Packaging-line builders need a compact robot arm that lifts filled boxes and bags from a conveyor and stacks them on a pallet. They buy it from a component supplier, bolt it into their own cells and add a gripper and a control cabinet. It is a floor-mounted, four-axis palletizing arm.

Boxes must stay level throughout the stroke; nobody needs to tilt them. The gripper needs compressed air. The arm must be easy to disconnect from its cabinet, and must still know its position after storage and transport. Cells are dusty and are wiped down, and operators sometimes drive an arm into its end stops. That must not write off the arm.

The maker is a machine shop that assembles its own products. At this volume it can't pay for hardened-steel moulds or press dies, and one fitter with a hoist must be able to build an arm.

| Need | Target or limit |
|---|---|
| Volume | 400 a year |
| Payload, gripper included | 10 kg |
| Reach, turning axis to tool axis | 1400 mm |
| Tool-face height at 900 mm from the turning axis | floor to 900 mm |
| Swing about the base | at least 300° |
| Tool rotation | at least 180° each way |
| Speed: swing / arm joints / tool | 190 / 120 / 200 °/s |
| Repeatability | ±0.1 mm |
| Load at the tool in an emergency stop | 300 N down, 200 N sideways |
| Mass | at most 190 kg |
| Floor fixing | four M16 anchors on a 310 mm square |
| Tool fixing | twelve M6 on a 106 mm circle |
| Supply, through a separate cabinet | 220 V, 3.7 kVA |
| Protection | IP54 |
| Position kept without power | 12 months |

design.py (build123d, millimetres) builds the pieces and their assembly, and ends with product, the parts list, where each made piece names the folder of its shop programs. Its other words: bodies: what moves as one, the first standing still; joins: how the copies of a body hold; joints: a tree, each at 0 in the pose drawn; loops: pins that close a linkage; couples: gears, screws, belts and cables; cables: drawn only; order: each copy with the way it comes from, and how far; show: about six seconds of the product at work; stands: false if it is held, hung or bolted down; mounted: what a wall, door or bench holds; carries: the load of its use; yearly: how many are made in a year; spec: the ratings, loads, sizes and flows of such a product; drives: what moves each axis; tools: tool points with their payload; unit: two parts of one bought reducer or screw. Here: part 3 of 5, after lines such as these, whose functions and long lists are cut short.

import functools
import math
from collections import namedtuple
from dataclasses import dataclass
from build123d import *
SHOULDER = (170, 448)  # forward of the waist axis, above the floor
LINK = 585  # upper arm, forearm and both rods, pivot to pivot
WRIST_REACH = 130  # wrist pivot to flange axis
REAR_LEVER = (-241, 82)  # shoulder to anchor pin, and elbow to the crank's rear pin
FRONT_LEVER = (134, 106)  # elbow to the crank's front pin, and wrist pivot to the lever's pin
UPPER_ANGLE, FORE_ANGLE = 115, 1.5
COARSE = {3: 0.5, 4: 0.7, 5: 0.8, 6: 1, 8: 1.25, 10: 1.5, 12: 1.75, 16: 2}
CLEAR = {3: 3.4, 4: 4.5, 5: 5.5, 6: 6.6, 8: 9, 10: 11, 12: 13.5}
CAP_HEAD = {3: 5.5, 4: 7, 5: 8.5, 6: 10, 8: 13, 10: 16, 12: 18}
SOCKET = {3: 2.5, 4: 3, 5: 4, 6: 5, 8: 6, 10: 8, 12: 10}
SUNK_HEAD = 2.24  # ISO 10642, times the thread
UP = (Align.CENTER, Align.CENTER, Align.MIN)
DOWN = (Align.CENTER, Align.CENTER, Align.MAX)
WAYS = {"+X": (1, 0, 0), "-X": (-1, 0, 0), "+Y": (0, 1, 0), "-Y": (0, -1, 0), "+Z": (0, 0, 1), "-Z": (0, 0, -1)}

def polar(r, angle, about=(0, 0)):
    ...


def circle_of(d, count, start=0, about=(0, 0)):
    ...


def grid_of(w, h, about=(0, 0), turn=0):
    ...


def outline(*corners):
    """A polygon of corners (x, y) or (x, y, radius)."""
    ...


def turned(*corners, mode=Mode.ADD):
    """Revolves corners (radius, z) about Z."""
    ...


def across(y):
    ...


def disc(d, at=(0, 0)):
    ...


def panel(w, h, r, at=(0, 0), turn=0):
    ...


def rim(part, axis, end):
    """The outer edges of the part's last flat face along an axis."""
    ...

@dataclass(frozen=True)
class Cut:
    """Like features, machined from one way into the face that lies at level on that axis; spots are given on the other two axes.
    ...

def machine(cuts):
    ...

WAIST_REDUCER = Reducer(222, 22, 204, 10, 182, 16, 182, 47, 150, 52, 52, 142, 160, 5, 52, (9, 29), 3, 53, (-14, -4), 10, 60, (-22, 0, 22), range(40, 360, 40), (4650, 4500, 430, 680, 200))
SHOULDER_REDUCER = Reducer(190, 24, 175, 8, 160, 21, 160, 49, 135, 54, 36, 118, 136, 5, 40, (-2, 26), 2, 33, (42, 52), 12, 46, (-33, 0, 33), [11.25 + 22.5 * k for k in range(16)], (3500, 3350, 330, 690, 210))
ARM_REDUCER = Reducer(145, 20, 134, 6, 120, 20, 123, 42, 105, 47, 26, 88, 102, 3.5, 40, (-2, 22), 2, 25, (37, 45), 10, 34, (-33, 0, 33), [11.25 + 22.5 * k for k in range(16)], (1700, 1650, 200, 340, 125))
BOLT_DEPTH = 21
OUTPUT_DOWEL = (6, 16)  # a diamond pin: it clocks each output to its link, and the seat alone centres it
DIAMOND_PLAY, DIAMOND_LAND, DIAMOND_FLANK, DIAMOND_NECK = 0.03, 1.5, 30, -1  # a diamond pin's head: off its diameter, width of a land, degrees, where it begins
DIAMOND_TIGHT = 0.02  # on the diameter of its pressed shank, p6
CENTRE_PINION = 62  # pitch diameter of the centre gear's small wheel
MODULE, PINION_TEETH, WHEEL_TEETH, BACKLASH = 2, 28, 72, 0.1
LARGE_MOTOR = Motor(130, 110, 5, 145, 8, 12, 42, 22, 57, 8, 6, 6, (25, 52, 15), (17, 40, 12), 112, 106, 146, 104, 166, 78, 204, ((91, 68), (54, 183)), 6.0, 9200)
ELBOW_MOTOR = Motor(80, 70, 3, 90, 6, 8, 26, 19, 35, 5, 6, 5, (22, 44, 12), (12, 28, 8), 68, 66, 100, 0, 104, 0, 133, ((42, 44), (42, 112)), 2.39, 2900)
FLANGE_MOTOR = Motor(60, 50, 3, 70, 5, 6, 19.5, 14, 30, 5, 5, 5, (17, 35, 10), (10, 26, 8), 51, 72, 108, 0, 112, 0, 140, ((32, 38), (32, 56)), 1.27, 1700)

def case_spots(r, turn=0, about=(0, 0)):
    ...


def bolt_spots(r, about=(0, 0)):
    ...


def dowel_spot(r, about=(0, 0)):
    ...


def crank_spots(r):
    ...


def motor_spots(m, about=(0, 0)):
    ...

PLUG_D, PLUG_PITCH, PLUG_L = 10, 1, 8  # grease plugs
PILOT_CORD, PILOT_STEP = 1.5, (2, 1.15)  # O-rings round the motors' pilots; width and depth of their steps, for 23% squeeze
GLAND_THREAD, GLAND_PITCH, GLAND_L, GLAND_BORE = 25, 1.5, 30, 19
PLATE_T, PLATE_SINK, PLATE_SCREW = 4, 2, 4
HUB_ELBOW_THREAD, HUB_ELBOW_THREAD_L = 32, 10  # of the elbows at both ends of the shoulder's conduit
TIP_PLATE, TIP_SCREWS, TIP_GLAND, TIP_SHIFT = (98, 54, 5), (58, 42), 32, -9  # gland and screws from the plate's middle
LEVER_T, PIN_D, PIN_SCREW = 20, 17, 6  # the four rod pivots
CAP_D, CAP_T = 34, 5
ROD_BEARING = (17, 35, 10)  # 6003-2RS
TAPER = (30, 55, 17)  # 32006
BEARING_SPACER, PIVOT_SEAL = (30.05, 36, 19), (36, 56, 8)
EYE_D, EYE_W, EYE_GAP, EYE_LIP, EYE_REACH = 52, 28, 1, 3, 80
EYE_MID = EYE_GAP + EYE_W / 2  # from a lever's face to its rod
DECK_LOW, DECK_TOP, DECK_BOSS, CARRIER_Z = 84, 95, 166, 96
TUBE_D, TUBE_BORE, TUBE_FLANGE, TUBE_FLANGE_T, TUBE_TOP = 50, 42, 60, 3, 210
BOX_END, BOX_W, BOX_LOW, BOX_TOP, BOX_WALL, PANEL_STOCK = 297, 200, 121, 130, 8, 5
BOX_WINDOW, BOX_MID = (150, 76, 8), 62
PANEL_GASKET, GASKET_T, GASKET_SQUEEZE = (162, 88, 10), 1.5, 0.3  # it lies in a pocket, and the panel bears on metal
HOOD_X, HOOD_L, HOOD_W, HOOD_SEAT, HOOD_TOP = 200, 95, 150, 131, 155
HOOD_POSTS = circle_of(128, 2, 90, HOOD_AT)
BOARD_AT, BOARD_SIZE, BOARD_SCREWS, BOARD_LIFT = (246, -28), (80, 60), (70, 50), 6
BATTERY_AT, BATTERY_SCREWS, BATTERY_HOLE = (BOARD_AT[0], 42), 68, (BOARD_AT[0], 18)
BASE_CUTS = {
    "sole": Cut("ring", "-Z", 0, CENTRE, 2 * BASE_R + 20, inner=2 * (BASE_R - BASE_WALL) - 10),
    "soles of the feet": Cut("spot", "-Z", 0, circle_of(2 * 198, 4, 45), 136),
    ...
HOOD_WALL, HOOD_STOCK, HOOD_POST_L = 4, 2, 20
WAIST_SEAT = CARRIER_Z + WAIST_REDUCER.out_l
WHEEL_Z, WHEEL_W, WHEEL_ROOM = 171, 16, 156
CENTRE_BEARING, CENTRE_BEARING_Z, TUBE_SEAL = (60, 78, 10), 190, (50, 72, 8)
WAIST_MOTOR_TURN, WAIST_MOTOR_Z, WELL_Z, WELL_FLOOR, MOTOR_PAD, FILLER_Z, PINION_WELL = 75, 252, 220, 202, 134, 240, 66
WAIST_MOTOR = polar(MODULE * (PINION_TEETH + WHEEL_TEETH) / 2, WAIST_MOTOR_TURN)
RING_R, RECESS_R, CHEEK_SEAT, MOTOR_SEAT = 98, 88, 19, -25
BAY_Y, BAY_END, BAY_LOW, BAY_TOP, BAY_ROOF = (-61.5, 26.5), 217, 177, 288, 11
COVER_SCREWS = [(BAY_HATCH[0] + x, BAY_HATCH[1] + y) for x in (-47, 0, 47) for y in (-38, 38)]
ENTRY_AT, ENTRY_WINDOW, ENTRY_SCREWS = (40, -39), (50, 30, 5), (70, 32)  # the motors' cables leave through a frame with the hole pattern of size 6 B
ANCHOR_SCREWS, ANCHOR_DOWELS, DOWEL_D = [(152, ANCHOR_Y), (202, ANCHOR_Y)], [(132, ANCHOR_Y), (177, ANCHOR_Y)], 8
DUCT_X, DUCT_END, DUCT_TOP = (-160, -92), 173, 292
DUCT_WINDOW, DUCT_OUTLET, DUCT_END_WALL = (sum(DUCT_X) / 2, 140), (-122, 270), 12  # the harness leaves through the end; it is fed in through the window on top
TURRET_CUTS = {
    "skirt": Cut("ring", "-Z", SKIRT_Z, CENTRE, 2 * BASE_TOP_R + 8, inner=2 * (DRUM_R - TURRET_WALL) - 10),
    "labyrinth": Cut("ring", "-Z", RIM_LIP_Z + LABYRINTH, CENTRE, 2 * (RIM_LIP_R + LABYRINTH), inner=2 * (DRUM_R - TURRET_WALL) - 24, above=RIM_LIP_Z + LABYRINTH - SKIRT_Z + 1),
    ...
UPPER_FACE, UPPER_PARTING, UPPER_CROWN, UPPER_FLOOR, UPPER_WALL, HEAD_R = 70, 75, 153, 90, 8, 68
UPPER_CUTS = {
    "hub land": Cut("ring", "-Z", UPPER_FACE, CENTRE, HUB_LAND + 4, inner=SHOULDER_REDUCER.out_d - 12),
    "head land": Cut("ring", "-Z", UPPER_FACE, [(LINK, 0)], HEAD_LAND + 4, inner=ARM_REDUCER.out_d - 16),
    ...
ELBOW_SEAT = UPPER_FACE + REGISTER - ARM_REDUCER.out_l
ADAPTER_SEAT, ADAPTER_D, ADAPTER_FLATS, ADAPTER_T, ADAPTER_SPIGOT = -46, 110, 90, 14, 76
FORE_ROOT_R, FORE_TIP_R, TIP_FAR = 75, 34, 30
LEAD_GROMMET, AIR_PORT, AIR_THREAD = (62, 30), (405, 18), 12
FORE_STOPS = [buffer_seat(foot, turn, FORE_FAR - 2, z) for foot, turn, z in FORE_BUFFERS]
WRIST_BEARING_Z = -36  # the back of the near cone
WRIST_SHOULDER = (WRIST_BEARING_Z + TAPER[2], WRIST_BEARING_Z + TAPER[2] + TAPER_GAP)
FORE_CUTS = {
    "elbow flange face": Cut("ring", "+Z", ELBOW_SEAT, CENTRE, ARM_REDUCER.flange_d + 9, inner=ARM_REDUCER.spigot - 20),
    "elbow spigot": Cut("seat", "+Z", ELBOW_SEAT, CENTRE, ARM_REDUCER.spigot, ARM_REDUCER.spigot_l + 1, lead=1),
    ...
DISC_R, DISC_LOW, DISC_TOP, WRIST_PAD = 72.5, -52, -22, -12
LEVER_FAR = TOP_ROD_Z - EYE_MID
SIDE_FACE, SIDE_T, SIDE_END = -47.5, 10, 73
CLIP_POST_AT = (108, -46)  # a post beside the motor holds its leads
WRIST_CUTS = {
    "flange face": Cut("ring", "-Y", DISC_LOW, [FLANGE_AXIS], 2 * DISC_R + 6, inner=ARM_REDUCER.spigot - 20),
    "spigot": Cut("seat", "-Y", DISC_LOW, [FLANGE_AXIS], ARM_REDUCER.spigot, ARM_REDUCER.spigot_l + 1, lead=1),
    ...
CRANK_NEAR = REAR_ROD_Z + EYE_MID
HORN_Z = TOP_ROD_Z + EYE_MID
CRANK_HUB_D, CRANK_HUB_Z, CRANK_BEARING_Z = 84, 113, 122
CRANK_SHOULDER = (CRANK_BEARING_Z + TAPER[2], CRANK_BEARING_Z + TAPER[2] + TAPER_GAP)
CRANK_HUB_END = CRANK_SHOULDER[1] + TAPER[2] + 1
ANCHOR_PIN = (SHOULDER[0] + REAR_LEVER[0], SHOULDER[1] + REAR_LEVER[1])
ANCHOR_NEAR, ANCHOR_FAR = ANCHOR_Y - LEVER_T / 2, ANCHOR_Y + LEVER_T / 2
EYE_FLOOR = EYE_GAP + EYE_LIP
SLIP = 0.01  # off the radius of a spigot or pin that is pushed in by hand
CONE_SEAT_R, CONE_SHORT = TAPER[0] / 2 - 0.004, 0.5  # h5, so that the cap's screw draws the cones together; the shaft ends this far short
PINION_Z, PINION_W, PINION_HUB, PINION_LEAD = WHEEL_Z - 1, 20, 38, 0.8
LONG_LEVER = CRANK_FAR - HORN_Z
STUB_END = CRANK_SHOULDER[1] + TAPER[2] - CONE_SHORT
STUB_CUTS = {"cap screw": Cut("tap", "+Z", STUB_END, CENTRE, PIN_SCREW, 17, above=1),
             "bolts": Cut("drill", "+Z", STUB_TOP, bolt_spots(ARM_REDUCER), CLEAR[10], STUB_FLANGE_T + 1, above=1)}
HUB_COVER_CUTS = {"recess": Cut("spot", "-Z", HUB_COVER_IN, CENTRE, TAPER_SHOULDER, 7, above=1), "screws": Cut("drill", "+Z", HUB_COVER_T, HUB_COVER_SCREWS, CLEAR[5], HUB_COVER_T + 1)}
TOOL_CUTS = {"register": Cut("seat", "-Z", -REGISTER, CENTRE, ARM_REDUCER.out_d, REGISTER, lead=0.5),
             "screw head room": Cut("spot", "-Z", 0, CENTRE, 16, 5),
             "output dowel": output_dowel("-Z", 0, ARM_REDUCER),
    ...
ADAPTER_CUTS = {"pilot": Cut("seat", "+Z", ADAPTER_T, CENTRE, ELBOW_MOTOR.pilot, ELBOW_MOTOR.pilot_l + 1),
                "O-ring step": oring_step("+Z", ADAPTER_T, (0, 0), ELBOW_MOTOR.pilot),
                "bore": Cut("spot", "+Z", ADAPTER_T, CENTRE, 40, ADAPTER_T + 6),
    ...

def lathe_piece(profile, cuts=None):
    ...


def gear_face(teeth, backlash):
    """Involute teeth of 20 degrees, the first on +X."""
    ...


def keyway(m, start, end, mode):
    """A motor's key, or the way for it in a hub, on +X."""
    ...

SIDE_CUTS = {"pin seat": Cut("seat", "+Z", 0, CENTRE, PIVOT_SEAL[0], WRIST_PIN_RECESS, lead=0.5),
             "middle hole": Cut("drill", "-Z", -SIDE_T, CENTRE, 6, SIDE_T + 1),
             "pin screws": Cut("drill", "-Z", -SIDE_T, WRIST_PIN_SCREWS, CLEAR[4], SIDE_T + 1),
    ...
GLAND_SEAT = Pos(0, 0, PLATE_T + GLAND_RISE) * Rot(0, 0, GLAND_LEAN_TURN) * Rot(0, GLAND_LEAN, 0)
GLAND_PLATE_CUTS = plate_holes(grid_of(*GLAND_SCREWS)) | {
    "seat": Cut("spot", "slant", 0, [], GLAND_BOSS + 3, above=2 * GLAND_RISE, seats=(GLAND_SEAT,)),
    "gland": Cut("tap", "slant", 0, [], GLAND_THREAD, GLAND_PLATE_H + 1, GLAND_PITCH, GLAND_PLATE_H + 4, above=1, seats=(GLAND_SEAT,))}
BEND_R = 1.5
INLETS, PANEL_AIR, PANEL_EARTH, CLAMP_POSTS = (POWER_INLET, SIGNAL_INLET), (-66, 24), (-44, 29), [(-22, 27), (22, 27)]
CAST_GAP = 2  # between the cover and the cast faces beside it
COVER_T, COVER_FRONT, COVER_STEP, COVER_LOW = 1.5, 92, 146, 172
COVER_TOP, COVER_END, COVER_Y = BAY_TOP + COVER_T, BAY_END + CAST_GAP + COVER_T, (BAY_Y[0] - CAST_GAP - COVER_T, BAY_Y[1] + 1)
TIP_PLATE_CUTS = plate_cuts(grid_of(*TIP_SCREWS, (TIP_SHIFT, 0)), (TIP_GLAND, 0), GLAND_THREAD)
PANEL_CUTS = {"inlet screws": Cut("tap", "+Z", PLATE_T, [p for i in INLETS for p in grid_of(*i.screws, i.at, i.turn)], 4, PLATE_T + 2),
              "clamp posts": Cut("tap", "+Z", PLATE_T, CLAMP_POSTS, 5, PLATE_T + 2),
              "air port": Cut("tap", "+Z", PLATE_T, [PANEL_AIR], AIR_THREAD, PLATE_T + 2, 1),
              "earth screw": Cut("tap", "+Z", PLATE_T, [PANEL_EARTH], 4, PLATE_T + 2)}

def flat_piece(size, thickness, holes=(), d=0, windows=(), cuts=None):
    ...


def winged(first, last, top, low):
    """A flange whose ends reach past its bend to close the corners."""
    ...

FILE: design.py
# A folded lid: its top (x0, x1, y0, y1, z) as outside sizes, and for each side that is turned down the flange's corners (along, z)
TURRET_COVER = ((COVER_FRONT, COVER_END, *COVER_Y, COVER_TOP),
                {"-Y": [(COVER_STEP, COVER_LOW), *winged(COVER_STEP, COVER_END - COVER_T - BEND_R, COVER_TOP, COVER_LOW)[3:]],
                 "+X": [(COVER_Y[0] + COVER_T + BEND_R, COVER_LOW), (-CAST_GAP, COVER_LOW)]})
TURRET_COVER_CUTS = {"screws": Cut("spot", "+Z", COVER_TOP, COVER_SCREWS, CLEAR[PLATE_SCREW], 2)}


def lid(top, flanges, cuts):
    sides, z, out = dict(zip(("-X", "+X", "-Y", "+Y"), top)), top[4], BEND_R + COVER_T
    x0, x1, y0, y1 = (at - WAYS[way][way[1] == "Y"] * out * (way in flanges) for way, at in sides.items())
    with BuildPart() as sheet:
        with Locations((x0, y0, z - COVER_T)):
            Box(x1 - x0, y1 - y0, COVER_T, align=Align.MIN)
        for way, corners in flanges.items():
            way_out, first, last = Vector(WAYS[way]), corners[0][0], corners[-1][0]
            point = lambda u, v: Vector(sides[way], u, v) if way[1] == "X" else Vector(u, sides[way], v)
            extrude(Face(Wire.make_polygon([point(first, z - out), *[point(*c) for c in corners], point(last, z - out)])), COVER_T, dir=-way_out)
            along = (point(last, 0) - point(first, 0)).normalized()
            edge = Face(Wire.make_polygon([point(u, z - out) - way_out * t for u, t in ((first, 0), (last, 0), (last, COVER_T), (first, COVER_T))]))
            revolve(edge, Axis(point(first, z - out) - way_out * out, along * math.copysign(1, along.cross(way_out).Z)), 90)
        machine(cuts)
    return sheet.part


def make_turret_cover():
    return lid(*TURRET_COVER, TURRET_COVER_CUTS)


BOARD_T, BOARD_HOLE, BOARD_CORNER, BOARD_SOCKET_X = 1.6, 3.2, 2, 23
# One side-entry JST PH socket of two poles for each encoder's battery pair
BACKUP_PITCH, BACKUP_SPAN, BACKUP_PIN, BACKUP_HOLE = 9, 2, 0.5, 0.75
BACKUP_SOCKET, BACKUP_BACK, BACKUP_WALL = (5.9, 7.6, 4.8), 1.35, 0.5  # width, length and height; how far it reaches behind its pins
BACKUP_MOUTH, BACKUP_DEPTH, BACKUP_GRIP = BACKUP_SOCKET[1] - BACKUP_BACK, 4.85, 2
BACKUP_SPOTS = [(BACKUP_PITCH * (1.5 - k), BOARD_SIZE[1] / 2 - BACKUP_MOUTH) for k in range(4)]


def make_battery_board():
    pins = [disc(BACKUP_HOLE, pin) for spot in BACKUP_SPOTS for pin in circle_of(BACKUP_SPAN, 2, 0, spot)]
    return flat_piece((*BOARD_SIZE, BOARD_CORNER), BOARD_T, grid_of(*BOARD_SCREWS), BOARD_HOLE, pins)


# ---------------------------------------------------------------- cycloidal reducers, bought
# Their spur gears are drawn without teeth, and their discs and crankshafts ride still on the carrier
ECCENTRIC, MAIN_W, RUN, LIP_GRIP = 1, 11, 0.03, 0.14
CRANK_JOURNAL = 14
CENTRE_GEAR_LOW = WAIST_SEAT - WAIST_REDUCER.discs[0] + MAIN_W - CENTRE_BEARING[2]


def input_d(r, ratio):
    """Pitch diameter of the pinion that drives the crankshafts."""
    return CENTRE_PINION if r is WAIST_REDUCER else 2 * r.crank_r / ((ratio - 1) / r.pins)


def seal_gland(r):
    """Bore and depth for the output's lip seal."""
    return r.body_d - 7, 7


def oring_groove(r):
    """Radius of its floor, and its middle."""
    return r.spigot / 2 - 1.6, -5


def make_reducer_case(r):
    (low, high), seat, (lip, lip_w), (floor, at) = r.discs, r.ring / 2 + 3, seal_gland(r), oring_groove(r)
    with BuildPart() as case:
        turned((seat, -r.spigot_l), (r.spigot / 2 - 1, -r.spigot_l), (r.spigot / 2 - SLIP, 1 - r.spigot_l), (r.spigot / 2 - SLIP, at - 1.4), (floor, at - 1.4), (floor, at + 1.4), (r.spigot / 2 - SLIP, at + 1.4), (r.spigot / 2 - SLIP, 0),
               (r.flange_d / 2, 0), (r.flange_d / 2, r.flange_t - 0.8), (r.flange_d / 2 - 0.8, r.flange_t), (r.body_d / 2, r.flange_t), (r.body_d / 2, r.body_l - 0.8), (r.body_d / 2 - 0.8, r.body_l),
               (lip / 2, r.body_l), (lip / 2, r.body_l - lip_w), (seat, r.body_l - lip_w), (seat, high), (r.ring / 2, high), (r.ring / 2, low), (seat, low))
        with Locations((0, 0, low + 0.5)), PolarLocations(r.ring / 2 - 0.2, r.pins):
            Cylinder(r.pin / 2, high - low - 1, align=UP)
        with Locations(*case_spots(r)):
            Cylinder(CLEAR[r.screw] / 2, r.flange_t, align=UP, mode=Mode.SUBTRACT)
    return case.part


def carrier_posts(r, play):
    """The posts that pass through the discs and take the output's bolts."""
    inner, outer, spread = r.bore / 2 + 9, r.race / 2 - 2, max(r.bolt_turns) + 12
    with BuildSketch() as posts:
        for turn in (360 * k / r.cranks for k in range(r.cranks)):
            add(outline(*[(*polar(radius, turn + angle), 2) for radius, angle in ((inner - play, -spread / 2 - play), (outer + play, -spread - play), (outer + play + 2, 0), (outer + play, spread + play), (inner - play, spread / 2 + play))]))
    return posts.sketch


def make_reducer_carrier(r):
    (low, high), race, bore, seal_z = r.discs, r.race / 2 - RUN, r.bore / 2, r.body_l - seal_gland(r)[1]
    with BuildPart() as carrier:
        turned((bore, low - 0.1), (race, low - 0.1), (race, low - MAIN_W - RUN), (race + 3, low - MAIN_W - RUN), (race + 3, low - MAIN_W - 1.5 - 3 * (r.gear_z[0] > 0)), (bore, low - MAIN_W - 1.5 - 3 * (r.gear_z[0] > 0)))
        turned((bore, high + 0.1), (race, high + 0.1), (race, high + MAIN_W + RUN), (race + 3, high + MAIN_W + RUN), (race + 3, seal_z + 0.5), (r.out_d / 2 - SLIP, seal_z + 0.5), (r.out_d / 2 - SLIP, r.out_l - 0.5),
               (r.out_d / 2 - 0.5, r.out_l), (bore, r.out_l))
        extrude(Pos(0, 0, low - 1) * carrier_posts(r, 0), high - low + 2)
        with Locations(*[(*p, low - MAIN_W - 6) for p in crank_spots(r)]):
            Cylinder(CRANK_JOURNAL / 2, 2 * r.out_l, align=UP, mode=Mode.SUBTRACT)
        if r is WAIST_REDUCER:
            with Locations((0, 0, low - MAIN_W - 2)):
                Cylinder(CENTRE_BEARING[1] / 2, CENTRE_BEARING[2] + 2, align=UP, mode=Mode.SUBTRACT)
                Cylinder(CENTRE_BEARING[0] / 2 + 4, CENTRE_BEARING[2] + 3, align=UP, mode=Mode.SUBTRACT)
        else:
            with Locations(*[(*p, r.gear_z[0] - 1) for p in crank_spots(r)]):
                Cylinder(r.crank_r * 0.75 + 1.5, 20, align=UP, mode=Mode.SUBTRACT)
        with Locations(*[(*p, r.out_l) for p in bolt_spots(r)]):
            Cylinder(r.bolt / 2, BOLT_DEPTH, align=DOWN, mode=Mode.SUBTRACT)
        with Locations((*dowel_spot(r), r.out_l)):
            Cylinder(OUTPUT_DOWEL[0] / 2, OUTPUT_DOWEL[1] / 2 + 1, align=DOWN, mode=Mode.SUBTRACT)
    return carrier.part


def make_main_bearing(r):
    inner, outer = r.race / 2, r.ring / 2 + 3
    with BuildPart() as bearing:
        with BuildSketch(Plane.XZ):
            Polygon((inner, 0), (inner + 3, 0), (inner + 1.5, MAIN_W / 2), (inner + 3, MAIN_W), (inner, MAIN_W), align=None)
            Polygon((outer, 0), (outer, MAIN_W), (outer - 3, MAIN_W), (outer - 1.5, MAIN_W / 2), (outer - 3, 0), align=None)
            with Locations(((inner + outer) / 2, MAIN_W / 2)):
                Circle((outer - inner) / 2 - 1.4)
        revolve(axis=Axis.Z)
    return bearing.part


def make_cycloid_disc(r):
    """One lobe fewer than the ring has pins; drawn about its own centre."""
    lobes, tip = r.pins - 1, r.ring / 2 - r.pin / 2 - ECCENTRIC - 0.4
    wave = [Edge.make_three_point_arc(*[polar(tip - ECCENTRIC * (1 + (k % 2 * 2 - 1) * (j == 1)), (k + j / 2) * 180 / lobes) for j in range(3)]) for k in range(2 * lobes)]
    with BuildPart() as cycloid:
        with BuildSketch():
            add(Face(Wire(wave)))
            Circle(r.bore / 2 + ECCENTRIC + 0.3, mode=Mode.SUBTRACT)
            add(carrier_posts(r, ECCENTRIC + 1), mode=Mode.SUBTRACT)
            with Locations(*crank_spots(r)):
                Circle(CRANK_JOURNAL / 2 + 2.5, mode=Mode.SUBTRACT)
        extrude(amount=(r.discs[1] - r.discs[0]) / 2 - 0.6)
    return cycloid.part


def disc_places(r):
    return [Pos(way * ECCENTRIC, 0, z + 0.3) for way, z in ((1, r.discs[0]), (-1, sum(r.discs) / 2))]


def make_crankshaft(r, ratio):
    low, high = r.discs
    with BuildPart() as shaft:
        start, end = min(low - MAIN_W, r.gear_z[0]), max(high + MAIN_W - 1, r.gear_z[1])
        with Locations((0, 0, start)):
            Cylinder(CRANK_JOURNAL / 2, end - start, align=UP)
        with Locations(*disc_places(r)):
            Cylinder(CRANK_JOURNAL / 2 + 2.5, (high - low) / 2 - 0.6, align=UP)
        with Locations((0, 0, r.gear_z[0])):
            Cylinder(r.crank_r - input_d(r, ratio) / 2 - 0.1, r.gear_z[1] - r.gear_z[0], align=UP)
    return shaft.part


def make_lip_seal(shaft, bore, width, grip=0):
    """grip: how far the lip is drawn into the shaft, times the seal's height."""
    r, h = shaft / 2, (bore - shaft) / 2
    return lathe_piece([(r + a * h, b * width) for a, b in ((0.93, 0), (1, 0.1), (1, 0.9), (0.93, 1), (0.75, 1), (0.72, 0.3), (0.4, 0.3), (0.4, 0.9), (0.2, 0.95), (-grip, 0.75), (-grip, 0.68), (0.2, 0.28), (0.22, 0))])


def make_oring(bore, cord):
    with BuildPart() as ring:
        Torus((bore + cord) / 2, cord / 2)
    return ring.part


def make_input_gear(r, m, ratio, motor_z):
    """Keyed on the motor's shaft, it reaches through the reducer to the spur gears. z = 0 is the motor's flange."""
    hub, stem, end = m.shaft / 2 + 4.5, input_d(r, ratio) / 2 - 0.1, r.gear_z[1] - motor_z
    with BuildPart() as gear:
        turned((m.shaft / 2, m.collar), (hub, m.collar), (hub, m.shaft_l + 5), (stem, m.shaft_l + 9), (stem, end), (CLEAR[m.tap] / 2, end), (CLEAR[m.tap] / 2, m.shaft_l + 1), (m.shaft / 2, m.shaft_l + 1))
        keyway(m, m.collar, m.shaft_l, Mode.SUBTRACT)
    return gear.part


def make_centre_gear():
    """Hollow, for the cable tube. z is the height above the floor."""
    bore, journal, low = WAIST_REDUCER.bore / 2, CENTRE_BEARING[0] / 2, CENTRE_GEAR_LOW
    with BuildPart() as gear:
        turned((bore, low), (journal, low), (journal, low + CENTRE_BEARING[2]), (CENTRE_PINION / 2 - 0.1, low + CENTRE_BEARING[2]), (CENTRE_PINION / 2 - 0.1, WHEEL_Z), (journal + 2, WHEEL_Z), (journal + 2, CENTRE_BEARING_Z),
               (journal, CENTRE_BEARING_Z), (journal, CENTRE_BEARING_Z + CENTRE_BEARING[2] - 1), (bore, CENTRE_BEARING_Z + CENTRE_BEARING[2] - 1))
        with BuildSketch(Plane.XY.offset(WHEEL_Z)):
            add(gear_face(WHEEL_TEETH, BACKLASH))
            Circle(bore, mode=Mode.SUBTRACT)
        extrude(amount=WHEEL_W)
    return gear.part


# ---------------------------------------------------------------- servo motors, bought
def motor_zones(m):
    """Where the stator's room begins and ends, and the brake's."""
    return -4 - m.front[2], -m.stack, -m.stack - m.rear[2], 4 - m.tail_l


def notched(f, n, radius):
    """A square of half-width f, with its corners cut back to n."""
    return outline(*[(*polar(math.hypot(u, v), math.degrees(math.atan2(v, u)) + turn), r) for turn in (0, 90, 180, 270) for u, v, r in ((f, n, 1.5), (n, n, radius), (n, f, 1.5))])


def motor_section(m):
    return notched(m.frame / 2, m.notch, m.screw * 0.8)


def plug_sizes(m):
    """Thread, body diameter and length of the power plug and of the encoder plug."""
    return ((23, 34, 21), (23, 32, 20)) if m is LARGE_MOTOR else ((12, 17, 19), (12, 17, 19))


def socket(m, k):
    (out, back), (size, d, _) = m.sockets[k], plug_sizes(m)[k]
    return Plane((out, 0, -back), (0, 1, 0), (1, 0, 0)), size, d


def add_socket(m, k, root):
    face, size, d = socket(m, k)
    boss = ((42, 40), (40, 32))[k] if m is LARGE_MOTOR else (d + 1, d - 1)
    extrude(face * panel(*boss, 3), root - face.origin.X)
    extrude(face * disc(size), -6.5, mode=Mode.SUBTRACT)


def make_motor_housing(m):
    front, rear, brake, end = motor_zones(m)
    with BuildPart() as housing:
        extrude(motor_section(m), -m.body_l)
        with BuildSketch():
            Rectangle(m.frame, m.frame)
            Circle(m.pcd / 2 + m.screw + 2, mode=Mode.INTERSECT)
            with Locations(*motor_spots(m)):
                Circle(CLEAR[m.screw] / 2, mode=Mode.SUBTRACT)
        extrude(amount=-m.flange_t)
        turned((0, 0), (m.pilot / 2 - SLIP, 0), (m.pilot / 2 - SLIP, m.pilot_l - 0.5), (m.pilot / 2 - 0.5, m.pilot_l), (0, m.pilot_l))
        if m.tail:
            with BuildSketch(Plane.XY.offset(-m.body_l)):
                RegularPolygon(m.tail / 2, 8, major_radius=False, rotation=22.5)
            extrude(amount=m.body_l - m.tail_l)
            with Locations(*[(u, way * m.frame / 2, -30) for u in range(-33, 34, 11) for way in (-1, 1)]):
                Box(2, 4, m.body_l - 34, align=DOWN, mode=Mode.SUBTRACT)
            with Locations(*[(6.5 - m.frame / 2, way * 18, -m.body_l) for way in (-1, 1)]):
                Cylinder(4, 6, align=UP, mode=Mode.SUBTRACT)
            root = 20 - m.sockets[0][1]
            extrude(Plane.XZ * outline((m.frame / 2 - 1, root - 4), (m.frame / 2 + 19, root - 4), (m.frame / 2 + 19, root), (m.frame / 2 - 1, root + 15)), 18, both=True)
        else:
            extrude(Pos(0, 0, -m.body_l) * motor_section(m), m.body_l - m.tail_l)
        for k in (0, 1):
            if m.sockets[k][1] < m.tail_l:
                add_socket(m, k, m.frame / 2 - 3)
        seal, room = m.front[0] / 2 + 6, brake_d(m) / 2
        turned((0, 10), (seal, 10), (seal, -2), (m.front[1] / 2, -2), (m.front[1] / 2, front + 2), (m.front[1] / 2 - 2, front + 2), (m.front[1] / 2 - 2, front), (m.bore / 2, front), (m.bore / 2, rear), (m.rear[1] / 2, rear),
               (m.rear[1] / 2, brake), (room, brake), (room, end), (m.rear[0] / 2, end), (m.rear[0] / 2, -m.length), (0, -m.length), mode=Mode.SUBTRACT)
    return housing.part


def brake_d(m):
    return round(0.72 * m.frame)


def make_encoder_cover(m):
    cap = m.cover - 2 if m.cover else m.frame - 6
    with BuildPart() as cover:
        extrude(Pos(0, 0, -m.tail_l) * (notched(m.cover / 2, m.cover / 3 + 1, 8) if m.cover else motor_section(m)), m.tail_l - m.length + 3 * (m is not FLANGE_MOTOR))
        extrude(Pos(0, 0, -m.tail_l) * disc(cap), m.tail_l - m.length)
        chamfer(rim(cover, Axis.Z, 0), 1 if m is FLANGE_MOTOR else 2.5)
        if m.sockets[1][1] > m.tail_l:
            add_socket(m, 1, cap / 2 - 5)
        extrude(Pos(0, 0, -m.tail_l) * disc(cap - 10), m.tail_l - m.length + 5, mode=Mode.SUBTRACT)
    return cover.part


def make_stator(m):
    front, rear, *_ = motor_zones(m)
    outer, inner, head = m.bore / 2, round(0.29 * m.bore), round(0.09 * m.frame)
    with BuildPart() as stator:
        turned((inner + 2, front - 2, 1.5), (outer - 4, front - 2, 1.5), (outer - 4, front - head), (outer, front - head), (outer, rear + head), (outer - 4, rear + head), (outer - 4, rear + 2, 1.5), (inner + 2, rear + 2, 1.5),
               (inner + 2, rear + head), (inner, rear + head), (inner, front - head), (inner + 2, front - head))
        with Locations((0, 0, rear + head)), PolarLocations(inner, 12):
            Box(3, 2, front - rear - 2 * head, align=UP, mode=Mode.SUBTRACT)
    return stator.part


def make_rotor(m):
    front, rear, brake, end = motor_zones(m)
    magnets, head, a, b, tail = round(0.29 * m.bore) - 0.6, round(0.09 * m.frame), m.front[0] / 2 - RUN, m.rear[0] / 2 - RUN, -m.tail_l - 12
    with BuildPart() as rotor:
        turned((0, m.shaft_l), (m.shaft / 2 - 0.8, m.shaft_l), (m.shaft / 2, m.shaft_l - 0.8), (m.shaft / 2, m.collar), (a, m.collar), (a, front + 2 - RUN), (a + 2, front + 2 - RUN), (a + 2, front - head), (magnets, front - head),
               (magnets, rear + head), (b + 2, rear + head), (b + 2, rear + RUN), (b, rear + RUN), (b, end + 2), (b - 1.5, end + 2), (b - 1.5, tail), (0, tail))
        keyway(m, m.collar + 3, m.shaft_l - 2, Mode.ADD)
        with Locations((0, 0, m.shaft_l)):
            Cylinder(m.tap / 2, 20, align=DOWN, mode=Mode.SUBTRACT)
    return rotor.part


def make_motor_bearing(bore, outside, width):
    a, b = bore / 2, outside / 2
    step = (b - a) / 4
    return lathe_piece([(a, 0), (a + step, 0), (a + step, 0.6), (b - step, 0.6), (b - step, 0), (b, 0), (b, width), (b - step, width), (b - step, width - 0.6), (a + step, width - 0.6), (a + step, width), (a, width)])


def make_brake(m):
    """Magnet body, armature and friction disc of the spring-applied brake."""
    *_, top, end = motor_zones(m)
    outer, inner, split_z = brake_d(m) / 2, m.rear[0] / 2 + 0.3, top - 0.6 * (top - end)
    return lathe_piece([(inner + 4, top), (outer, top), (outer, split_z), (outer - 3, split_z), (outer - 3, split_z - 4), (outer - 7, split_z - 4), (outer - 7, split_z - 7), (outer - 3, split_z - 7), (outer - 3, end + 0.5),
                        (inner + 4, end + 0.5), (inner + 4, split_z - 7), (inner, split_z - 7), (inner, split_z - 4), (inner + 4, split_z - 4)])


def make_encoder(m):
    outer, inner, z = min(24, m.frame * 0.3), m.rear[0] / 2 - 1, -m.tail_l
    with BuildPart() as encoder:
        turned((inner, z), (outer, z), (outer, z - 10), (outer - 2, z - 10), (outer - 2, z - 14), (outer, z - 14), (outer, z - 15.6), (0, z - 15.6), (0, z - 13), (inner, z - 13))
        with Locations((0, 0, z - 15.6)):
            Box(9, 9, 1.5, align=DOWN)
    return encoder.part


def make_plug(size, d, length):
    """Angled and keyed, with a screwed collar; its lead leaves toward +x."""
    with BuildPart() as plug:
        turned((0, -6), (size / 2, -6), (size / 2, 0), (d / 2, 0), (d / 2, length - 1.5), (d / 2 - 1.5, length), (0, length))
        extrude(Plane.YZ * disc(0.42 * d + 2, (0, length / 2)), d / 2 + 2)
    return plug.part


# ---------------------------------------------------------------- standard parts
def hex_socket(d, top, depth):
    with BuildSketch(Plane.XY.offset(top)) as key:
        RegularPolygon(d / 2, 6, major_radius=False)
    extrude(key.sketch, -depth, mode=Mode.SUBTRACT)


@functools.cache
def make_cap_screw(d, length):
    with BuildPart() as screw:
        turned((0, d), (CAP_HEAD[d] * 0.45, d), (CAP_HEAD[d] / 2, 0.9 * d), (CAP_HEAD[d] / 2, 0), (d / 2, 0), (d / 2, 0.5 - length), (d / 2 - 0.5, -length), (0, -length))
        hex_socket(SOCKET[d], d, 0.55 * d)
    return screw.part


@functools.cache
def make_sunk_screw(d, length):
    with BuildPart() as screw:
        turned((0, 0), (SUNK_HEAD * d / 2, 0), (d / 2, -0.62 * d), (d / 2, 0.5 - length), (d / 2 - 0.5, -length), (0, -length))
        hex_socket(SOCKET[d - 1], 0, 0.4 * d)
    return screw.part


@functools.cache
def make_button_screw(d, length):
    with BuildPart() as screw:
        turned((0, 0.55 * d), (0.4 * d, 0.55 * d), (0.85 * d, 0.22 * d), (0.95 * d, 0), (d / 2, 0), (d / 2, 0.5 - length), (d / 2 - 0.5, -length), (0, -length))
        hex_socket(0.6 * d, 0.55 * d, 0.35 * d)
    return screw.part


def hexagon(flats, start, end):
    with BuildSketch(Plane.XY.offset(start)) as section:
        RegularPolygon(flats / 2, 6, major_radius=False)
    extrude(section.sketch, end - start)


def make_nut(d, flats, height):
    with BuildPart() as nut:
        hexagon(flats, 0, height)
        turned((d / 2, 0), (flats / 2, 0), (0.6 * flats, 0.06 * flats), (0.6 * flats, height - 0.06 * flats), (flats / 2, height), (d / 2, height), mode=Mode.INTERSECT)
    return nut.part


def make_dowel(d, length):
    return lathe_piece([(0, 0), (0.4 * d, 0), (d / 2, d / 10), (d / 2, length - d / 10), (0.4 * d, length), (0, length)])


def make_diamond_pin(d, length):
    """z = 0 is its middle. The round shank below is pressed in; the head bears on two lands, at +Y and -Y."""
    end, shank, head, slope = length / 2, (d + DIAMOND_TIGHT) / 2, (d - DIAMOND_PLAY) / 2, math.tan(math.radians(DIAMOND_FLANK))
    wide = DIAMOND_LAND / 2 + slope * math.sqrt(head ** 2 - (DIAMOND_LAND / 2) ** 2)
    with BuildPart() as pin:
        turned((0, -end), (0.4 * d, -end), (shank, d / 10 - end), (shank, DIAMOND_NECK), (head, DIAMOND_NECK), (head, end - d / 10), (0.4 * d, end), (0, end))
        with BuildSketch(Plane.XY.offset(DIAMOND_NECK)):
            Circle(d)
            add(outline((wide, 0), (0, wide / slope), (-wide, 0), (0, -wide / slope)), mode=Mode.SUBTRACT)
        extrude(amount=length, mode=Mode.SUBTRACT)
    return pin.part


def make_ring(bore, outside, width):
    return lathe_piece([(bore / 2, 0), (outside / 2, 0), (outside / 2, width), (bore / 2, width)])


def race_d(bearing):
    return bearing[0] + 0.32 * (bearing[1] - bearing[0])


def make_inner_ring(bearing):
    return make_ring(bearing[0], race_d(bearing), bearing[2])


def make_outer_ring(bearing):
    a, b, w = race_d(bearing) / 2 + 0.02, bearing[1] / 2, bearing[2]
    return lathe_piece([(a, 0.3), (b - 2.2, 0.3), (b - 2.2, 0), (b, 0), (b, w), (b - 2.2, w), (b - 2.2, w - 0.3), (a, w - 0.3)])


def make_taper_cup():
    return lathe_piece([(22, 0), (TAPER[1] / 2, 0), (TAPER[1] / 2, 13), (25.7, 13)])


def make_taper_cone():
    """The inner ring with its rollers and cage."""
    return lathe_piece([(TAPER[0] / 2, 0), (18.5, 0), (18.5, 1.5), (22.4, 1.5), (25.82, 13.5), (21.5, 14.6), (21.5, TAPER[2]), (TAPER[0] / 2, TAPER[2])])


def make_circlip(bore, groove, thickness):
    with BuildPart() as clip:
        with BuildSketch():
            Circle(groove / 2)
            with Locations((0.6, 0)):
                Circle(bore / 2 - 0.06 * bore, mode=Mode.SUBTRACT)
            with Locations((bore / 2, 0)):
                Rectangle(0.4 * bore, 0.2 * bore, mode=Mode.SUBTRACT)
        extrude(amount=thickness)
    return clip.part


def make_grease_plug():
    with BuildPart() as plug:
        Cylinder(PLUG_D / 2, PLUG_L, align=DOWN)
        hex_socket(5, 0, 4)
    return plug.part


def make_gland(size, bore, flats, height, thread_l):
    with BuildPart() as gland:
        hexagon(flats, 0, 0.3 * height)
        hexagon(flats - 3, 0.45 * height, 0.75 * height)
        turned((0, -thread_l), (size / 2, -thread_l), (size / 2, 0), (flats / 2 - 2, 0), (flats / 2 - 2, 0.8 * height), (bore / 2 + 2.5, height), (0, height))
        Cylinder(bore / 2, 3 * height, mode=Mode.SUBTRACT)
    return gland.part


ELBOW_R, ELBOW_RISE = 18, 7  # of the elbow gland at the forearm's tip


def make_elbow_gland():
    """Its mouth points to +x."""
    with BuildPart() as gland:
        hexagon(34, 0, ELBOW_RISE)
        Cylinder(GLAND_THREAD / 2, 6, align=DOWN)
        revolve(Pos(0, 0, ELBOW_RISE) * disc(24), Axis((ELBOW_R, 0, ELBOW_RISE), (0, 1, 0)), 90)
        revolve(Pos(0, 0, ELBOW_RISE) * disc(13), Axis((ELBOW_R, 0, ELBOW_RISE), (0, 1, 0)), 90, mode=Mode.SUBTRACT)
        extrude(Pos(0, 0, ELBOW_RISE) * disc(13), -ELBOW_RISE - 6, mode=Mode.SUBTRACT)
    return gland.part


ELBOW_CONDUIT_D, ELBOW_CONDUIT_BORE = 21.2, 16.5  # the elbow's conduit, size 17
HUB_CONDUIT_D, HUB_CONDUIT_BORE = 28.5, 23  # the shoulder's conduit, size 23
HUB_ELBOW_R, HUB_ELBOW_RISE, HUB_ELBOW_SOCKET = 26, 8, 24
HUB_ELBOW_MOUTH = (HUB_ELBOW_R + HUB_ELBOW_SOCKET, 0, HUB_ELBOW_RISE + HUB_ELBOW_R)


def make_conduit_elbow():
    """Its mouth points to +x; the nut at its foot locks it in any direction."""
    foot, bend, mouth = Pos(0, 0, HUB_ELBOW_RISE), Axis((HUB_ELBOW_R, 0, HUB_ELBOW_RISE), (0, 1, 0)), Plane(HUB_ELBOW_MOUTH, z_dir=(-1, 0, 0))
    with BuildPart() as elbow:
        hexagon(38, 0, HUB_ELBOW_RISE)
        Cylinder(HUB_ELBOW_THREAD / 2, HUB_ELBOW_THREAD_L, align=DOWN)
        revolve(foot * disc(HUB_CONDUIT_BORE + 8), bend, 90)
        extrude(mouth * disc(HUB_CONDUIT_D + 8), HUB_ELBOW_SOCKET)
        revolve(foot * disc(HUB_CONDUIT_BORE), bend, 90, mode=Mode.SUBTRACT)
        extrude(foot * disc(HUB_CONDUIT_BORE), -HUB_ELBOW_RISE - HUB_ELBOW_THREAD_L, mode=Mode.SUBTRACT)
        extrude(mouth * disc(HUB_CONDUIT_BORE), HUB_ELBOW_SOCKET, mode=Mode.SUBTRACT)
        extrude(mouth * disc(HUB_CONDUIT_D), HUB_ELBOW_SOCKET - 4, mode=Mode.SUBTRACT)
    return elbow.part


BONDED_SEAL, BONDED_LIP = (5.4, 7, 1), 0.15  # the steel ring under each screw of the hood, and how far its rubber lip stands out


def make_bonded_lip():
    r, web, t = CLEAR[4] / 2, BONDED_SEAL[0] / 2 - 0.01, BONDED_SEAL[2]
    a, b = r + (web - r) / 4, (r + web) / 2
    return lathe_piece([(r, 0.3 * t), (a, -BONDED_LIP), (b, -BONDED_LIP), (web, 0), (web, t), (b, t + BONDED_LIP), (a, t + BONDED_LIP), (r, 0.7 * t)])


def make_buffer(b):
    """Bonded to a steel foot with a stud; it is screwed in by hand."""
    return lathe_piece([(0, b.length), (0.44 * b.d, b.length, 3), (b.d / 2, 2), (b.d / 2, 0), (b.stud / 2, 0), (b.stud / 2, 0.7 - b.stud_l), (b.stud / 2 - 0.7, -b.stud_l), (0, -b.stud_l)])


LEAD_SLEEVE, CLIP_REACH, CLIP_T, CLIP_W = 12, 13.5, 1.6, 12  # the braid round the wrist's two leads, and the clip that grips it
CLIP_EYE = (CLIP_REACH, LEAD_SLEEVE / 2 + CLIP_T)


def make_lead_clip():
    with BuildPart() as clip:
        extrude(Plane.XZ * disc(LEAD_SLEEVE + 2 * CLIP_T, CLIP_EYE), CLIP_W / 2, both=True)
        extrude(outline((-6, -CLIP_W / 2, 5), (CLIP_REACH, -CLIP_W / 2), (CLIP_REACH, CLIP_W / 2), (-6, CLIP_W / 2, 5)), CLIP_T - 0.1)
        extrude(Plane.XZ * disc(LEAD_SLEEVE, CLIP_EYE), CLIP_W, both=True, mode=Mode.SUBTRACT)
        Cylinder(CLEAR[5] / 2, 4 * CLIP_T, mode=Mode.SUBTRACT)
    return clip.part


def make_lead_bush():
    return lathe_piece([(6.5, 2), (9.5, 2), (9.5, 0), (8.2, 0), (8.2, -6), (7.7, -7), (6.5, -7)])


PAIR_D, PAIR_SPOTS = 2.2, grid_of(3.2, 3.2)  # the encoders' battery pairs in their sleeves, and how they lie in the grommet


def make_battery_grommet():
    """It is slit to each hole, so that it goes round the finished leads."""
    holes = Cut("drill", "+Z", 0, PAIR_SPOTS, PAIR_D, 10)
    return lathe_piece([(0, -3), (4, -3), (5, 1.5), (7.5, 1.5), (7.5, 0), (6.45, 0), (6.45, -7), (5.7, -9), (0, -9)], {"holes": holes})


def plug_nose(tight=0):
    """The part of a backup plug that goes into its socket, with the rib that keys it; tight: its oversize, which holds it there."""
    w, _, h = BACKUP_SOCKET
    with BuildPart() as nose:
        with BuildSketch(across(BACKUP_MOUTH)):
            with Locations((0, h / 2)):
                Rectangle(w - 2 * BACKUP_WALL + tight, h - 2 * BACKUP_WALL)
            with Locations((0, h - BACKUP_WALL)):
                Rectangle(1, 2 * BACKUP_WALL)
        extrude(amount=BACKUP_DEPTH)
    return nose.part


def make_backup_socket():
    """It stands on z = 0 with its pins at the origin, and opens toward +y."""
    with BuildPart() as socket:
        with Locations((0, -BACKUP_BACK)):
            Box(*BACKUP_SOCKET, align=(Align.CENTER, Align.MIN, Align.MIN))
        add(plug_nose(), mode=Mode.SUBTRACT)
        with Locations(*circle_of(BACKUP_SPAN, 2)):
            Box(BACKUP_PIN, BACKUP_PIN, 3.4, align=DOWN)
    return socket.part


def make_backup_plug():
    w, _, h = BACKUP_SOCKET
    with BuildPart() as plug:
        add(plug_nose(0.06))
        with Locations((0, BACKUP_MOUTH, h / 2)):
            Box(w - 0.1, BACKUP_GRIP, h - 0.3, align=(Align.CENTER, Align.MIN, Align.CENTER))
    return plug.part


def make_air_union():
    with BuildPart() as union:
        hexagon(16, 0, 8)
        turned((0, -9), (AIR_THREAD / 2, -9), (AIR_THREAD / 2, 0), (6.5, 0), (6.5, 14), (5, 14), (5, 17), (0, 17))
        Cylinder(3.1, 50, mode=Mode.SUBTRACT)
    return union.part


def make_inlet(kind):
    """Bulkhead housing with its insert; the locking lever lies open, toward +y. Only some of the contacts are drawn"""
    w, h, r = kind.cutout
    with BuildPart() as inlet:
        extrude(panel(*kind.flange, 4), 4)
        extrude(panel(w + 7, h + 7, 5), 27)
        extrude(panel(w - 2, h - 2, r), -14)
        extrude(Pos(0, 0, 27) * panel(w - 1, h - 1, r), -12, mode=Mode.SUBTRACT)
        with Locations((0, 0, 15)), GridLocations(7, 7, w // 8, 4):
            Cylinder(0.8, 8, align=UP)
        extrude(Pos(0, 0, 14) * (panel(w + 10, 46, 4, (0, 17)) - panel(w + 6.5, 56, 2, (0, 9))), 8)
        with GridLocations(*kind.screws, 2, 2):
            Cylinder(CLEAR[4] / 2, 10, mode=Mode.SUBTRACT)
    return inlet.part


def make_battery():
    """Two AA lithium cells side by side in a sleeve with two lugs."""
    with BuildPart() as pack:
        extrude(panel(BATTERY_SCREWS + 9, 12, 4), 2)
        extrude(Plane.YZ * panel(31, 16, 7.5, (0, 8)), 27, both=True)
        with Locations(*circle_of(BATTERY_SCREWS, 2)):
            Cylinder(CLEAR[3] / 2, 6, mode=Mode.SUBTRACT)
    return pack.part


# The harness in the waist's tube: x, y and diameter
ARM_BUNDLE = (-9, 0, 16)
ELBOW_BUNDLE = ELBOW_CONDUIT_BORE - 2  # the arm's bundle closes up to this in the elbow's conduit
ELBOW_CORE, FLANGE_CORE, BRAKE_CORE = 1.7, 1.5, 1.2  # over the insulation of the small motors' cores: 0.75, 0.5 and 0.25 mm2, fine-stranded, ETFE, 600 V
RUNS = (10, 6, 10), (-1, 14, 4.5), (8, -9, 10), (15.5, -2, 4.5), ARM_BUNDLE  # the waist's power and encoder cables, then the shoulder's
CLAMP, CLAMP_T, CLAMP_Z, CLAMP_FAN = (64, 70, 3), 12, -10, 1.5  # in the clamp the cables lie so many times further apart, round this height on the panel
ENTRY, ENTRY_T, ENTRY_HOLES = (80, 43, 4), 14, [(16, 4), (0, 8), (-17, 1), (-2, -6)]  # for the first four runs


def make_harness_clamp():
    """A split frame that takes the twist off the inlets; its rubber insert grips each cable. Frame and insert are drawn as one"""
    return flat_piece(CLAMP, CLAMP_T, CLAMP_POSTS, CLEAR[5], [disc(d + 0.4, (CLAMP_FAN * y, CLAMP_Z + CLAMP_FAN * x)) for x, y, d in RUNS])


def make_cable_entry():
    """A split frame with a gasket, and a slit grommet that seals and grips each cable; all are drawn as one"""
    return flat_piece(ENTRY, ENTRY_T, grid_of(*ENTRY_SCREWS), CLEAR[PLATE_SCREW], [disc(run[2] + 0.1, at) for run, at in zip(RUNS, ENTRY_HOLES)])

def make_post(d, flats, length, stud_l, tapped):
    pitch = COARSE[d]
    with BuildPart() as post:
        Cylinder(0.59 * flats, length, align=UP)
        chamfer(post.edges().filter_by(GeomType.CIRCLE), 0.08 * flats)
        with BuildSketch():
            RegularPolygon(flats / 2, 6, major_radius=False, rotation=30)
        extrude(amount=length, mode=Mode.INTERSECT)
        neck = d / 2 - 0.65 * pitch
        turned((0, 0), (neck, 0), (neck, -1.5 * pitch), (d / 2, -1.5 * pitch), (d / 2, 0.6 * pitch - stud_l), (d / 2 - 0.6 * pitch, -stud_l), (0, -stud_l))
        with Locations((0, 0, length)):
            Cylinder(d / 2, tapped, align=DOWN, mode=Mode.SUBTRACT)
    return post.part


TAG_W, TAG_T, TAG_END, TAG_TUBE, TAG_BARREL = 8, 1.6, 14, 4.2, 7


def make_earth_tag():
    """Crimp ring terminal, M4; its wire leaves toward +x."""
    barrel = Plane.YZ.offset(TAG_END - TAG_BARREL) * Pos(0, TAG_TUBE / 2)
    with BuildPart() as tag:
        with BuildSketch():
            Circle(TAG_W / 2)
            with Locations((TAG_W / 4, 0)):
                Rectangle(TAG_W / 2 + 0.2, TAG_W)
            Circle(2.15, mode=Mode.SUBTRACT)
        extrude(amount=TAG_T)
        with BuildSketch(Plane.YZ.offset(TAG_W / 2)), Locations((0, TAG_T / 2)):
            RectangleRounded(TAG_W, TAG_T, 0.2 * TAG_T)
        with BuildSketch(barrel):
            RectangleRounded(TAG_TUBE, TAG_TUBE, TAG_TUBE / 2 - 0.02)
        loft()
        extrude(barrel * disc(TAG_TUBE), TAG_BARREL)
        extrude(barrel * disc(2.6), TAG_BARREL, mode=Mode.SUBTRACT)
        with Locations((TAG_END - TAG_BARREL + 1.3, 0, TAG_TUBE)):
            Cylinder(0.8, TAG_TUBE, mode=Mode.SUBTRACT)
    return tag.part


# ---------------------------------------------------------------- where the pieces stand
def frame(at, x, z):
    return Plane(at, x, z).location


def places_of(at, cut, lift=0):
    return [at * place for place in cut.places(lift)]


FLOOR, FLIP = Location(), Rot(180, 0, 0)
SIDE = frame((0, 0, 0), (-1, 0, 0), (0, 1, 0))
ELBOW = polar(LINK, UPPER_ANGLE, SHOULDER)
PIVOT = polar(LINK, FORE_ANGLE, ELBOW)
UPPER = SIDE * Pos(*SHOULDER) * Rot(0, 0, UPPER_ANGLE)
HEAD = UPPER * Pos(LINK, 0)
FORE = SIDE * Pos(*ELBOW) * Rot(0, 0, FORE_ANGLE)
TIP = FORE * Pos(LINK, 0)
CRANK, WRIST, ANCHOR = (SIDE * Pos(*at) for at in (ELBOW, PIVOT, ANCHOR_PIN))

WAIST_CASE = frame((0, 0, WAIST_SEAT), polar(1, WAIST_MOTOR_TURN), (0, 0, -1))
WAIST_CARRIER = frame((0, 0, WAIST_SEAT), (1, 0, 0), (0, 0, -1))
SHOULDER_CASE, SHOULDER_CARRIER = SIDE * Pos(*SHOULDER, CHEEK_SEAT), UPPER * Pos(0, 0, CHEEK_SEAT)
ARM_CASES = [FORE * Pos(0, 0, ELBOW_SEAT), WRIST * frame((WRIST_REACH, DISC_LOW, 0), (1, 0, 0), (0, -1, 0))]
ARM_CARRIERS = [HEAD * Pos(0, 0, ELBOW_SEAT), ARM_CASES[1]]
TOOL = ARM_CARRIERS[1] * Pos(0, 0, ARM_REDUCER.out_l)

LARGE_SERVOS = [frame((*WAIST_MOTOR, WAIST_MOTOR_Z), (0, -1, 0), (0, 0, -1)), SIDE * Pos(*SHOULDER, MOTOR_SEAT) * Rot(0, 0, 90)]
ELBOW_SERVO = FORE * Pos(0, 0, ADAPTER_SEAT - ADAPTER_T)
FLANGE_SERVO = WRIST * frame((WRIST_REACH, WRIST_PAD, 0), (-1, 0, 0), (0, -1, 0))
ADAPTER = FORE * Pos(0, 0, ADAPTER_SEAT) * FLIP
MESH_TURN = WAIST_MOTOR_TURN + 180 / PINION_TEETH  # a gap of the pinion faces a tooth of the centre gear
PINION = Pos(*WAIST_MOTOR, PINION_Z) * Rot(0, 0, MESH_TURN)
LARGE_ROTORS = [frame((*WAIST_MOTOR, WAIST_MOTOR_Z), polar(1, MESH_TURN), (0, 0, -1)), LARGE_SERVOS[1]]
MOTOR_Z = {"shoulder": MOTOR_SEAT - CHEEK_SEAT, "elbow": ADAPTER_SEAT - ADAPTER_T - ELBOW_SEAT, "flange": DISC_LOW - WRIST_PAD}  # from the reducer's seat
SERVOS = list(zip((*LARGE_SERVOS, ELBOW_SERVO, FLANGE_SERVO), (LARGE_MOTOR, LARGE_MOTOR, ELBOW_MOTOR, FLANGE_MOTOR), ((-45, 0), (35, 20), (65, 90), (0, 0))))  # and how each plug is turned
POWER_PLUGS, ENCODER_PLUGS = ([at * socket(m, k)[0].location * Rot(0, 0, turns[k]) for at, m, turns in SERVOS] for k in (0, 1))

# The rod pivots: anchor, crank's rear, crank's horn, wrist lever. z = 0 is the lever's face, X points along the rod
PIVOTS = [link * frame((*at, z), polar(1, turn), (0, 0, way)) for link, at, z, way, turn in (
    (ANCHOR, (0, 0), ANCHOR_FAR, 1, UPPER_ANGLE), (CRANK, REAR_LEVER, CRANK_NEAR, -1, UPPER_ANGLE + 180),
    (CRANK, FRONT_LEVER, HORN_Z, -1, FORE_ANGLE), (WRIST, FRONT_LEVER, LEVER_FAR, 1, FORE_ANGLE + 180))]
SHANKS = [pivot * frame((EYE_REACH, 0, EYE_MID), (0, 0, 1), (1, 0, 0)) for pivot in PIVOTS]
ROD_BEARINGS = [pivot * Pos(0, 0, EYE_FLOOR + k * ROD_BEARING[2]) for pivot in PIVOTS for k in (0, 1)]
TAPERS = [place for link, (near, far) in ((TIP, WRIST_SHOULDER), (CRANK, CRANK_SHOULDER)) for place in (link * Pos(0, 0, near) * FLIP, link * Pos(0, 0, far))]
BEARING_SPACERS = [TIP * Pos(0, 0, WRIST_SHOULDER[0]), CRANK * Pos(0, 0, CRANK_SHOULDER[0]), TIP * Pos(0, 0, WRIST_SHOULDER[1] + TAPER[2])]  # the third, with its shim, fills the gap to the wrist's lever
PIVOT_SEALS = [TIP * Pos(0, 0, WRIST_BEARING_Z - 0.5 - PIVOT_SEAL[2]), TIP * Pos(0, 0, TIP_FAR - 1) * FLIP, CRANK * Pos(0, 0, CRANK_BEARING_Z - 0.5 - PIVOT_SEAL[2])]
CAPS = [pivot * FLIP * Pos(0, 0, lever) for pivot, lever in zip(PIVOTS, (LEVER_T, LEVER_T, LONG_LEVER, LEVER_T))] + [WRIST * Pos(0, 0, LEVER_FAR), HEAD * Pos(0, 0, STUB_END + CONE_SHORT), PINION * FLIP]
SIDE_PLATE, HUB_COVER = WRIST * Pos(0, 0, SIDE_FACE), CRANK * Pos(0, 0, CRANK_HUB_END)

GLAND_PLATES = places_of(UPPER, UPPER_CUTS["gland pocket"], -PLATE_SINK) + places_of(FORE, FORE_CUTS["gland pocket"], -PLATE_SINK)
TIP_PLATE_PLACE, = places_of(FORE, FORE_CUTS["tip pocket"], -PLATE_SINK)
GLANDS = [plate * GLAND_SEAT for plate in GLAND_PLATES]
TIP_ELBOW = TIP_PLATE_PLACE * Pos(TIP_GLAND, 0, PLATE_T) * Rot(0, 0, -28)
HATCH_PLACE, = places_of(UPPER, UPPER_CUTS["hatch face"])
DUCT_LID = Pos(*DUCT_WINDOW, DUCT_TOP) * Rot(0, 0, 90)
HUB_ELBOWS = [TURRET_CUTS["duct outlet"].places()[0] * Rot(0, 0, -15), HATCH_PLACE * Pos(0, 0, PLATE_T) * Rot(0, 0, 90)]  # both look to the rear
LEAD_BUSH, = places_of(FORE, FORE_CUTS["lead hole"])
PANEL_PLACE = frame((BOX_END, 0, BOX_MID), (0, 1, 0), (1, 0, 0))
GASKET = PANEL_PLACE * Pos(0, 0, GASKET_SQUEEZE - GASKET_T)
INLET_PLACES = [PANEL_PLACE * Pos(*i.at, PLATE_T) * Rot(0, 0, i.turn) for i in INLETS]
CLAMP_POST, CLIP_POST = (5, 8, 70, 6, 10), (5, 8, 40, 8, 10)  # thread, flats, length, stud and tapped depth
CLAMP_PLACE = PANEL_PLACE * Pos(0, 0, -CLAMP_POST[2] - CLAMP_T)
CLIP_FOOT = WRIST * frame((CLIP_POST_AT[0], WRIST_PAD, CLIP_POST_AT[1]), (-1, 0, 0), (0, 1, 0))
LEAD_CLIP = CLIP_FOOT * Pos(0, 0, CLIP_POST[2])
ENTRY_PLACE = Pos(*ENTRY_AT, BAY_TOP)
GUIDES = [Pos(0, 0, CARRIER_Z - TUBE_FLANGE_T - 0.2) * FLIP, Pos(0, 0, TUBE_TOP + 1)]
EARTH_TAG = PANEL_PLACE * Pos(*PANEL_EARTH) * FLIP * Rot(0, 0, 90)
UNIONS = places_of(PANEL_PLACE, PANEL_CUTS["air port"]) + places_of(FORE, FORE_CUTS["air port"])
HOOD_SEALS = [Pos(*spot, HOOD_TOP) for spot in HOOD_POSTS]
BOARD = Pos(*BOARD_AT, HOOD_SEAT + BOARD_LIFT)
BACKUPS = [BOARD * Pos(*spot, BOARD_T) for spot in BACKUP_SPOTS]
ARM_STOPS = [FORE * seat for seat in FORE_STOPS]
GREASE_PLUGS = (BASE_CUTS["drain"].places() + TURRET_CUTS["waist filler"].places() + places_of(UPPER, UPPER_CUTS["shoulder ports"]) + places_of(UPPER, UPPER_CUTS["elbow filler"])
                + places_of(FORE, FORE_CUTS["elbow drain"]) + places_of(WRIST, WRIST_CUTS["grease port"]) + places_of(TOOL, TOOL_CUTS["grease port"]) + TURRET_CUTS["shoulder filler"].places())
IN_STEP = Pos(0, 0, PILOT_STEP[1] / 2)
OUTPUT_WASHER = (13, 24, 2.5)  # hardened, it spreads each screw's pull over the aluminium
OUTPUT_WASHERS = [UPPER * Pos(*p, UPPER_FLOOR) for p in bolt_spots(SHOULDER_REDUCER)]
BOARD_POST, HOOD_POST = (3, 5.5, BOARD_LIFT, 6, 4.5), (4, 7, HOOD_POST_L, 8, 8)
OUTPUT_DOWELS = [carrier * Pos(*dowel_spot(r), r.out_l - 0.5) for carrier, r in zip((WAIST_CARRIER, SHOULDER_CARRIER, *ARM_CARRIERS), (WAIST_REDUCER, SHOULDER_REDUCER, ARM_REDUCER, ARM_REDUCER))]
OUTPUT_DOWELS[0] *= FLIP  # the waist's has its shank in the base; the others have theirs in the carriers
ANCHOR_DOWEL, SIDE_PIN = (DOWEL_D, 20), (5, 12)
CONDUIT_GLAND = (GLAND_THREAD, GLAND_BORE, 34, GLAND_L, 9)


def case_screws(case, r):
    return [case * Pos(*p, r.flange_t) for p in case_spots(r)]


def motor_screws(at, m):
    return [at * Pos(*p, -m.flange_t) * FLIP for p in motor_spots(m)]


def main_bearings(case, r):
    return [case * Pos(0, 0, z) for z in (r.discs[0] - MAIN_W, r.discs[1])]


def output_seal(r):
    return Pos(0, 0, r.body_l - 6.4) * make_lip_seal(r.out_d, seal_gland(r)[0], 6, LIP_GRIP)


def case_oring(r):
    return Pos(0, 0, oring_groove(r)[1]) * make_oring(2 * oring_groove(r)[0], 2)


def front_bearing(m):
    return Pos(0, 0, -2 - m.front[2]) * make_motor_bearing(*m.front)


def rear_bearing(m):
    return Pos(0, 0, -m.stack - m.rear[2]) * make_motor_bearing(*m.rear)


def shaft_seal(m):
    return Pos(0, 0, -1.5) * make_lip_seal(m.front[0], m.front[0] + 12, 4, LIP_GRIP)


CAP, SUNK, BUTTON = "ISO4762", "ISO10642", "ISO7380"
Screws = namedtuple("Screws", "standard d length places")
SCREWS = {
    "Waist carrier screw": Screws(CAP, 10, 30, BASE_CUTS["carrier screws"].places()),
    "Waist case screw": Screws(CAP, 10, 40, case_screws(WAIST_CASE, WAIST_REDUCER)),
    "Pinion screw": Screws(SUNK, 6, 45, [CAPS[6] * Pos(0, 0, CAP_T)]),
    "Large servo screw": Screws(CAP, 8, 25, [p for at in LARGE_SERVOS for p in motor_screws(at, LARGE_MOTOR)]),
    "Shoulder case screw": Screws(CAP, 8, 40, case_screws(SHOULDER_CASE, SHOULDER_REDUCER)),
    "Shoulder gear screw": Screws(CAP, 6, 55, [SHOULDER_CASE * Pos(0, 0, SHOULDER_REDUCER.gear_z[1])]),
    "Shoulder output screw": Screws(CAP, 12, 35, [washer * Pos(0, 0, OUTPUT_WASHER[2]) for washer in OUTPUT_WASHERS]),
    "Arm case screw": Screws(CAP, 6, 30, [p for case in ARM_CASES for p in case_screws(case, ARM_REDUCER)]),
    "Elbow output screw": Screws(CAP, 10, 45, places_of(HEAD, STUB_CUTS["bolts"])),
    "Elbow gear screw": Screws(CAP, 5, 110, [ARM_CASES[0] * Pos(0, 0, ARM_REDUCER.gear_z[1])]),
    "Adapter screw": Screws(CAP, 5, 16, places_of(ADAPTER, ADAPTER_CUTS["screw heads"], -ADAPTER_CUTS["screw heads"].depth)),
    "Elbow servo screw": Screws(CAP, 6, 20, motor_screws(ELBOW_SERVO, ELBOW_MOTOR)),
    "Flange servo screw": Screws(CAP, 5, 16, motor_screws(FLANGE_SERVO, FLANGE_MOTOR)),
    "Flange gear screw": Screws(CAP, 5, 70, [ARM_CASES[1] * Pos(0, 0, ARM_REDUCER.gear_z[1])]),
    "Tool flange screw": Screws(CAP, 10, 25, places_of(TOOL, TOOL_CUTS["bolt heads"], -TOOL_CUTS["bolt heads"].depth)),
    "Wrist pin screw": Screws(CAP, 4, 12, places_of(SIDE_PLATE, SIDE_CUTS["pin screw heads"], -SIDE_CUTS["pin screw heads"].depth)),
    "Side plate screw": Screws(CAP, 5, 16, places_of(SIDE_PLATE, SIDE_CUTS["screw heads"], -SIDE_CUTS["screw heads"].depth)),
    "Pivot cap screw": Screws(SUNK, PIN_SCREW, 20, [cap * Pos(0, 0, CAP_T) for cap in CAPS[:6]]),
    "Hub cover screw": Screws(CAP, 5, 16, places_of(HUB_COVER, HUB_COVER_CUTS["screws"])),
    "Anchor screw": Screws(CAP, 12, 30, TURRET_CUTS["anchor screw seats"].places()),
    "Plate screw": Screws(SUNK, PLATE_SCREW, 10, [p for plate in GLAND_PLATES for p in places_of(plate, GLAND_PLATE_CUTS["screws"])] + places_of(TIP_PLATE_PLACE, TIP_PLATE_CUTS["screws"])),
